We need a 500 ml sulphonation flask for process-development labs: the stirred kind, with a wide centre neck and three small side necks. They run a stirrer, a thermometer, a gas or feed tube and a condenser all at once. Charges go from 100 ml to 500 ml, sometimes concentrated sulphuric acid, sometimes solvents, and people must be able to watch them. I want at least 75 ml of foam room above a full charge, and 100 ml should still stand 20 mm deep so the stirrer has something to bite on.

It has to take the ware they already own: stirrer guides with ISO 383 45/40 cones, everything else 14/23, held with ordinary joint clips. Two of the side necks should let a 12 mm probe go straight in, to within 20 mm of the bottom. The condenser must stand upright, with its centreline at least 50 mm from the stirrer's. Leave 15 mm between the centre rim and each side rim for fingers. Stand clamps with 25 mm tall jaws hold it by the centre neck. The body can't be wider than the 110 mm opening of their oil baths and should sink in at least 70 mm. The whole flask goes into autoclave baskets 150 mm square and 185 mm deep.

Expect anything from a -70 C bath to 180 C dry heat, 50 mbar of gas over atmospheric, 35 N when someone pushes a fitting in, and 15 N sideways at the mouth of any side neck. Keep it under 320 g empty, because people pour it by hand. We'd sell about 2,000 a year, and it should cost no more than 45 euros to make.

**Design reasoning**

**What the flask has to survive**

The charge can be 500 ml of sulphuric acid: 0.5 x 1.84 x 9.81 = 9 N. That is little. Temperature, acid and the pushes on the necks matter more.

People must see the charge, and it may be hot acid or solvent, so I choose clear glass. Soda-lime glass is cheaper, but a temperature difference through its wall stresses it by about 0.40 MPa per kelvin. Borosilicate 3.3 gives 64,000 x 3.3e-6 / (2 x 0.8) = 0.13 MPa per kelvin. At the 7 MPa that I allow for lasting tension, that is about 53 K through the wall against 17 K. A flask that moves between cold baths and hot oil needs the borosilicate. Every piece is the same glass, so that the pieces can be fused and cool together.

**A small charge and a crowded top**

The two ends of the body want different widths. Three side necks need a wide shoulder, while 100 ml needs a narrow base. A straight cylinder as wide as the shoulder, with the same rounded heel, holds 100 ml only about 18 mm deep, which misses the 20 mm. So I make the body a cone: the walls lean out 6 degrees, from a heel with a 25 mm radius to a shoulder 100.7 mm across after rounding. Now 100 ml stands about 24 mm deep. A full 500 ml reaches about 92 mm above the table, and the body holds about 595 ml to the top of the throat. That is some 95 ml above the charge, but the elbow opens too low for foam to use it.

The wall is 2.5 mm. The body's mid-surface is about 36,700 mm², so it weighs 36,700 x 2.5 x 0.00223 = 205 g. Sockets, collars and elbow add about 75 g. A 3.5 mm wall would bring the flask to about 360 g, over the limit. At 50 mbar the side wall carries only 0.005 x 50 / 2.5 = 0.1 MPa.

**Three necks round a stirrer**

The obvious layout is three upright necks on the shoulder. Even in a body as wide as the bath opening, a 17 mm tube can stand no further out than 55 - 8.5 = 46.5 mm. With a 20 mm rim on it and a 53 mm rim in the centre, the gap is 46.5 - 10 - 26.5 = 10 mm, short of the 15 mm for fingers.

So the two probe necks lean outward by 12 degrees, with their mouths 56 mm from the axis. The rim gap becomes about 19 mm. More lean would send the probe into the stirrer: at 20 degrees from the same mouth, its centreline would pass 8 mm from the stirrer's axis at 20 mm above the floor. At 12 degrees a flat-ended 12 mm probe can go down to about 4 mm above the floor. For this to work, the collar's bore must run straight on into the body wall, not stop at the shoulder, so I carry it 50 mm down from the seam.

The condenser has to be upright and at least 50 mm out. A straight neck there needs a shoulder of at least 2 x (50 + 8.5) = 117 mm, which is wider than the bath opening. I use an elbow instead: a 17 mm tube leaves the body near its widest point, bends on a 26 mm radius and ends upright, 60 mm from the axis. It costs an extra seal and takes no rigid probe, but a condenser or funnel needs neither a straight path nor a probe.

Seen from above, the necks stand a quarter turn apart, with the elbow opposite one of the leaning pair. This leaves half the circle free for the clamp's arm. The flask measures 135.5 x 116 x 164 mm, inside the basket.

**Joints that wedge, and rims that hold a clip**

The standard fixes the tapers: 1 in 10 on diameter, 45.0 mm at the mouth and 40 mm deep in the centre, 14.5 mm and 23 mm at the sides. A diameter error of 0.1 mm moves a cone by 1 mm, so the tapers are ground, not left as formed.

With greased friction of 0.2, a centre cone seated with 20 N holds against 20 x (0.20 - 0.05) / (0.20 + 0.05) = 12 N. Gas at 50 mbar pushes it out with 1,590 mm² x 0.005 = 8 N. That margin depends on how well someone seated it, so every socket has a rim bead for a clip, 2.25 mm proud of the neck in the centre and 1.5 mm at the sides. Below each taper the bore opens again, so that a cone's tip runs free.

The side tubes have a 1.8 mm wall. The elbow is the worst case for a sideways push, because its mouth is about 64 mm above the point where it meets the body. The plain tube sees 15 x 64 / 296 mm³ = 3.2 MPa. Where bending thins the elbow to 1.36 mm, that rises to about 4 MPa. A 1 mm wall would see about 5 MPa, which leaves little for the stress rise at the seal. I blend the seals outside with radii of 7 mm at the collars and 8 mm at the elbow.

**Mould, lathe and torch**

At 2,000 a year and 45 euros, I don't want each body worked up from large tube by hand. A blow mould spreads its price over this volume, though whether it pays for itself is not yet worked out. The body turns in the mould so that no seam shows, which asks for a round shape, an even wall and generous radii. Three holes are then blown out. Two rims are drawn into collars, and a tube is sealed to the third and bent. Bending thins the outside of the elbow to about 1.8 x 26 / 34.5 = 1.36 mm.

The sockets are rolled from tube onto a tapered plug on the glass lathe. One side socket serves all three necks, also for cost; the elbow does the turning, so no special bent socket is needed. Diameters and walls match at each seam: 48 mm outside and 2.5 mm thick at the throat, 17 mm and 1.8 mm at the sides. Nothing is bought but glass.

The side socket has 20 mm of shank below its taper, enough to keep the flame off the ground face, so it is ground as a loose piece. The centre socket has only 10 mm, so it is fused on unground and its taper is ground last.

**Order of work**

1. Tool and anneal the four sockets; grind the three small ones.
2. Blow the body, form its collars and elbow, and anneal it.
3. Fuse on the centre socket with both pieces turning, then the two leaning sockets in a jig, then the upright one on the elbow.
4. Anneal the whole flask at 565 C and cool it slowly.
5. Grind the centre taper, check for strain in polarised light, gauge all sockets, leak test, wash.

**Check against the brief**

- Charge and foam room: missed. The body has the volume, 500 ml plus about 95 ml, but the elbow opens too low for the foam.
- 100 ml at least 20 mm deep: met, about 24 mm.
- Charge in view, acids and solvents: met with clear borosilicate. Hydrofluoric acid, hot phosphoric acid and hot strong alkali attack it.
- 45/40 and 14/23 cones: met in the sizes; each socket is gauged. Joint clips: every socket has a bead for one, but the fit is to be tested.
- 12 mm probe within 20 mm of the bottom: met at nominal size in both leaning necks. The narrowest bore is 12.2 mm, which grinding errors could use up, so each is to be tried with a 12 mm rod. At 20 mm up, the probe clears a rigid 41 mm paddle, the widest that passes the centre neck, by under 2 mm. One degree more lean would bring it about 2.4 mm closer, so the jig's tolerance or a narrower paddle must be settled before release.
- Condenser upright, 50 mm out: met, 60 mm.
- 15 mm between rims: met, about 19 mm at the leaning necks and 23.5 mm at the elbow.
- 25 mm clamp jaws: met, with 30 mm of neck under the bead and about 18 mm to the nearest side neck.
- Bath: met, 100.7 mm across; it sinks about 84 mm before the elbow touches the rim.
- Basket: met, 135.5 x 116 x 164 mm.
- -70 to 180 C: the glass suits it if changed slowly; sudden changes are to be tested. A plunge from one end to the other is 250 K, far more than the 53 K I allow through the wall, so the largest safe step must be worked out first and stated in the instructions.
- 50 mbar: met for the walls; leak tightness is tested on each flask.
- 35 N in and 15 N sideways: missed as drawn, and still to be tested. For each load alone I estimate peaks of about 5 MPa in the leaning necks' seals; both at once could pass the 7 MPa. The side tubes and their seals must therefore be thickened on the outside, so that the probes still pass, until both together stay under it; by how much has to be worked out, and it costs some weight. The elbow, with its longer lever and thinned wall, is the one to test first; the peak at its seal has yet to be worked out, under both loads.
- Under 320 g: met as drawn, about 280 g by calculation. The new body shape, the higher elbow and the thicker side tubes must together fit in the 40 g left.
- 45 euros: not costed. The blow mould, the shared side socket and the tube-made sockets serve it, but mould, glass, flame work and grinding must be priced before release.

Some weaknesses remain. The flat under the base is only 36 mm across, so the empty flask is easily knocked over; it must stand in a ring until it is clamped, and be clamped before anything is fitted. A full charge covers more than half of the elbow's opening, so foam can climb towards the condenser. The elbow must leave the body higher, above a full charge and its 75 ml of foam. The body's height, width and shoulder have to be worked out anew for this, still within the 320 g, the bath opening and the basket, and with the probes clear of the paddle. Full vacuum would bring the glass to an estimated 9 MPa, so I don't rate the flask for it.

The model that follows doesn't show the changes to the body, the elbow and the side tubes yet. All three hold up the flask's release.

design.py (build123d, millimetres) builds the pieces and their assembly, and ends with product, the parts list, where each made piece names the folder of its shop programs. Its other words: joins: how the copies of a body hold; order: each copy with the way it comes from, and how far; carries: the load of its use; yearly: how many are made in a year; spec: the ratings, loads, sizes and flows of such a product.

FILE: design.py
"""Sulphonation flask, 500 ml: a blown body with four ground sockets fused to it."""

from math import radians, tan
from types import SimpleNamespace as Sizes

from build123d import *


GLASS = "borosilicate glass 3.3"
HEIGHT = 164

# Body: a cone on a widely rounded base. Sizes run to the corners before they are rounded.
WALL = 2.5
HEEL_BLEND = 25  # leaves a flat of 36 to stand on
WALL_SLOPE = 6
SHOULDER_D, SHOULDER_Z, SHOULDER_SLOPE, SHOULDER_BLEND = 102, 101, 17, 8
THROAT_D, THROAT_BLEND = 48, 6

# Sockets to ISO 383: NS 45/40 in the centre, NS 14/23 (14.5 at the mouth) at the sides
# tube, wall: the shank; waist, neck: outside, at the taper's foot and under the bead; rim: rounding of the bead
TAPER = 1 / 10
CENTRE = Sizes(mouth=45, ground=40, length=50, tube=THROAT_D, wall=WALL, waist=45.5, neck=48.5, bead=53, bead_h=10, rim=2.5)
SIDE = Sizes(mouth=14.5, ground=23, length=43, tube=17, wall=1.8, waist=16, neck=17, bead=20, bead_h=6, rim=1.5)
LEAD_IN = 0.8  # rounded edge of the mouth
RUN_OUT, RUN_OUT_BLEND = 3, 4  # the bore opens below the taper, so that a cone's tip runs free
BEAD_ROOT = 0.5  # blend under the bead, where a joint clip catches
THROAT_Z = HEIGHT - CENTRE.length

# Side necks: two lean outward from collars, one stands upright on the elbow.
# reach: from the axis to the mouth; seal, inner_seal: blends into the body, outside and inside
# bend, arc: centre line of the elbow; depth: a collar runs straight on into the wall, so that a probe passes at the joint's full bore
MOUTH_Z = 155
COLLAR = Sizes(reach=56, lean=12, depth=50, seal=7, inner_seal=7)
ELBOW = Sizes(reach=60, lean=0, bend=26, arc=80, seal=8, inner_seal=10)
NECKS = [(0, COLLAR), (-90, COLLAR), (180, ELBOW)]  # a quarter turn apart as seen from above


def seat(turn, neck):
    """Where a side socket is fused on: z along the neck, x outward."""
    return Rot(0, 0, turn) * Pos(neck.reach, 0, MOUTH_Z) * Rot(0, neck.lean, 0) * Pos(0, 0, -SIDE.length)


def body_profile(top=THROAT_Z):
    """The outside from the base to the throat, as (r, z, rounding)."""
    heel_r = SHOULDER_D / 2 - SHOULDER_Z * tan(radians(WALL_SLOPE))
    root_z = SHOULDER_Z + (SHOULDER_D - THROAT_D) / 2 * tan(radians(SHOULDER_SLOPE))
    return [(0, 0, 0), (heel_r, 0, HEEL_BLEND), (SHOULDER_D / 2, SHOULDER_Z, SHOULDER_BLEND),
            (THROAT_D / 2, root_z, THROAT_BLEND), (THROAT_D / 2, top, 0)]


def socket_outside(size):
    """Shank, waist and clip bead from the seam upward, as (r, z, rounding)."""
    foot, under = size.length - size.ground, size.length - size.bead_h
    return [(size.tube / 2, 0, 0), (size.tube / 2, foot - RUN_OUT, RUN_OUT_BLEND), (size.waist / 2, foot, RUN_OUT_BLEND),
            (size.neck / 2, under, BEAD_ROOT), (size.bead / 2, under + size.bead_h / 4, 1.5 * size.rim), (size.bead / 2, size.length, size.rim)]


def socket_bore(size):
    """Shank, run-out and ground taper from the seam upward, as (r, z, rounding)."""
    foot, bore_r = size.length - size.ground, size.tube / 2 - size.wall
    return [(bore_r, 0, 0), (bore_r, foot - RUN_OUT, RUN_OUT_BLEND),
            ((size.mouth - size.ground * TAPER) / 2, foot, 0), (size.mouth / 2, size.length, LEAD_IN)]


def section(corners):
    """The face within a list of rounded corners."""
    with BuildSketch() as sketch:
        with BuildLine():
            FilletPolyline(*[(r, z) for r, z, _ in corners], radius=[blend for _, _, blend in corners], close=True)
        make_face()
    return sketch.sketch


def blown_form(inside):
    """The body with its collars and elbow as a solid: its outside, or the room in it."""
    top, wall = (THROAT_Z + WALL, SIDE.wall) if inside else (THROAT_Z, 0)
    with BuildPart() as form:
        with BuildSketch(Plane.XZ):
            add(section(body_profile(top) + [(0, top, 0)]))
        revolve(axis=Axis.Z)
        if inside:
            offset(amount=-WALL)
        for turn, neck in NECKS:
            place, before = seat(turn, neck), form.part
            with BuildSketch(Plane(place)):
                Circle(SIDE.tube / 2 - wall)
            if neck is ELBOW:
                stub = revolve(axis=Axis((-neck.bend, 0, 0), (0, 1, 0)).located(place), revolution_arc=neck.arc)
            else:
                stub = extrude(amount=-neck.depth)
            seal = new_edges(before, stub, combined=form.part).filter_by(GeomType.BSPLINE)
            fillet(seal, neck.inner_seal if inside else neck.seal)
    return form.part


def make_body():
    with BuildPart() as body:
        add(blown_form(inside=False))
        add(blown_form(inside=True), mode=Mode.SUBTRACT)
    return body.part


def socket(size):
    with BuildPart() as part:
        with BuildSketch(Plane.XZ):
            add(section(socket_outside(size) + socket_bore(size)[::-1]))
        revolve(axis=Axis.Z)
    return part.part


def make_centre_socket():
    return socket(CENTRE)


def make_side_socket():
    return socket(SIDE)


SEATS = [seat(turn, neck) for turn, neck in NECKS]

if __name__ == "__main__":
    side_socket = make_side_socket()
    assembly = Compound(children=[
        Location() * make_body(),  # Body-1
        Location((0, 0, THROAT_Z)) * make_centre_socket(),  # Centre socket-1
        *[place * side_socket for place in SEATS],  # Side socket
    ])


def in_mouth(place, depth=0):
    """A point on a side socket's axis, in the flask's coordinates."""
    return list((place * Pos(0, 0, SIDE.length - depth)).position)


def cone_acts(copy, mate, size, mouth, push):
    """Seating a cone with that push, turning it and drawing it again; the travel is its depth in the socket."""
    slope, deep = TAPER / 2, size.ground
    pressing = push / (FRICTION + slope)
    pull = round(pressing * (FRICTION - slope), 1)
    torque = round(pressing * FRICTION * (size.mouth - deep * slope) / 2)
    each = {"mate": mate, "hold": copy, "at": mouth, "by": ["ground taper", "grease"], "source": "worked"}
    return ({"act": f"ground joint: seat {mate}", "from": 0, "to": deep, **each, "curve": [[0, 0], [deep - 0.2, 0], [deep, push]]},
            {"act": "turn the cone to spread its grease", "from": 0, "to": 90, **each, "curve": [[0, 0], [3, torque], [90, torque]]},
            {"act": f"ground joint: draw {mate}", "from": deep, "to": 0, **each, "curve": [[deep, pull], [deep - 0.2, 0], [0, 0]]})


FRICTION = 0.2  # lightly greased ground glass
GRAMS = 280
EMPTY_N = round(GRAMS * 0.00981, 1)
POURING = [(0, 500), (66, 500), (80, 265), (90, 120), (105, 45), (165, 0)]  # tilt, and ml left in the flask
GRIP = [0, 0, HEIGHT - CENTRE.ground / 2]  # round the centre neck, under its bead
seat_centre, turn_centre, draw_centre = cone_acts("Centre socket-1", "NS 45/40 cone", CENTRE, [0, 0, HEIGHT], 20)
seat_side, _, draw_side = cone_acts("Side socket-1", "NS 14/23 cone", SIDE, in_mouth(SEATS[0]), 10)
stopper_side, _, _ = cone_acts("Side socket-1", "NS 14/23 stopper", SIDE, in_mouth(SEATS[0]), 10)  # and the other two alike
CLAMP = {"mate": "stand clamp", "hold": "Body-1", "at": GRIP, "by": ["cork pads of the jaws"], "source": "estimated"}
CLIP = {"mate": "joint clip 14", "hold": "Side socket-1", "at": in_mouth(SEATS[0], SIDE.bead_h), "by": ["arms of the clip"], "source": "estimated"}

product = {
    "name": "Sulphonation flask 500 ml",
    "yearly": 2000,
    "pieces": {
        "Body": {"folder": "body", "material": GLASS, "finish": "clear"},
        "Centre socket": {"folder": "centre_socket", "material": GLASS, "finish": "clear", "inside": "frosted clear glass"},
        "Side socket": {"folder": "side_socket", "material": GLASS, "finish": "clear", "inside": "frosted clear glass"},
    },
    # Butt seals, fused in the flame. The whole flask is then annealed, and the centre taper is ground last.
    "joins": [["Centre socket-1", "Body-1", "weld"], *[[f"Side socket-{n}", "Body-1", "weld"] for n in (1, 2, 3)]],
    "order": [{"put": ["Body-1"]}, {"put": ["Centre socket-1"], "from": [0, 0, 1], "travel": 20},
              *[{"put": [f"Side socket-{n}"], "from": list(Plane(place).z_dir), "travel": 55} for n, place in enumerate(SEATS, 1)]],
    "carries": [{"on": ["Body-1"], "newtons": 9}],  # 500 ml of sulphuric acid
    "spec": {
        "size": [135.5, 116, HEIGHT], "grams": GRAMS,
        "mates": [["Centre socket-1", "NS 45/40 socket"], *[[f"Side socket-{n}", "NS 14/23 socket"] for n in (1, 2, 3)]],
        "wetted": ["Body-1", "Centre socket-1", "Side socket-1", "Side socket-2", "Side socket-3"],
        "meets": ["water", "ethanol", "acetone", "sulphuric acid", "autoclave"], "range_c": [-80, 200], "bar": 0.1,
        "loads": [{"in": "Body-1", "bar": 0.1}, {"on": "Centre socket-1", "newtons": 40, "way": [0, 0, -1], "at": [0, 0, HEIGHT]},
                  *[{"on": f"Side socket-{n}", "newtons": 40, "way": list(-Plane(place).z_dir), "at": in_mouth(place)} for n, place in enumerate(SEATS, 1)],
                  {"on": "Side socket-1", "newtons": 20, "way": [1, 0, 0], "at": in_mouth(SEATS[0])}],
        "flows": [{"of": "water", "bar": 0.1, "in": in_mouth(place, 2), "out": [0, 0, HEIGHT - 2], "bore": 12} for place in SEATS],
        "acts": [
            {"act": "lift", "mate": "support ring", "from": 0, "to": 100, "grip": "Centre socket-1", "at": GRIP,
             "by": ["weight"], "curve": [[0, 0], [1, EMPTY_N], [100, EMPTY_N]], "source": "worked"},
            {"act": "clamp the neck", "from": 0, "to": 5, **CLAMP, "curve": [[0, 0], [4, 1], [5, 30]]},
            seat_centre, turn_centre, seat_side,
            {"act": "spring clamp: push a clip on under the bead", "from": 0, "to": 10, **CLIP, "curve": [[0, 0], [4, 15], [7, 0], [9, -4], [10, 0]]},
            {"act": "spring clamp: pull the clip off", "from": 10, "to": 0, **CLIP, "curve": [[10, 0], [8, 15], [6, 0], [3, -4], [0, 0]]},
            draw_side, draw_centre, stopper_side,
            {"act": "open the stand clamp", "from": 5, "to": 0, **CLAMP, "curve": [[5, 15], [4, 1], [0, 0]]},
            # Side necks uppermost and stoppered. The curve is the weight in the hands, not the wrist's torque
            {"act": "pour out 500 ml of water", "mate": "beaker", "from": 0, "to": POURING[-1][0], "grip": "Centre socket-1", "hold": "Body-1", "at": GRIP,
             "by": ["weight"], "curve": [[tilt, round(EMPTY_N + ml * 0.00981, 1)] for tilt, ml in POURING], "source": "worked"},
        ],
    },
}
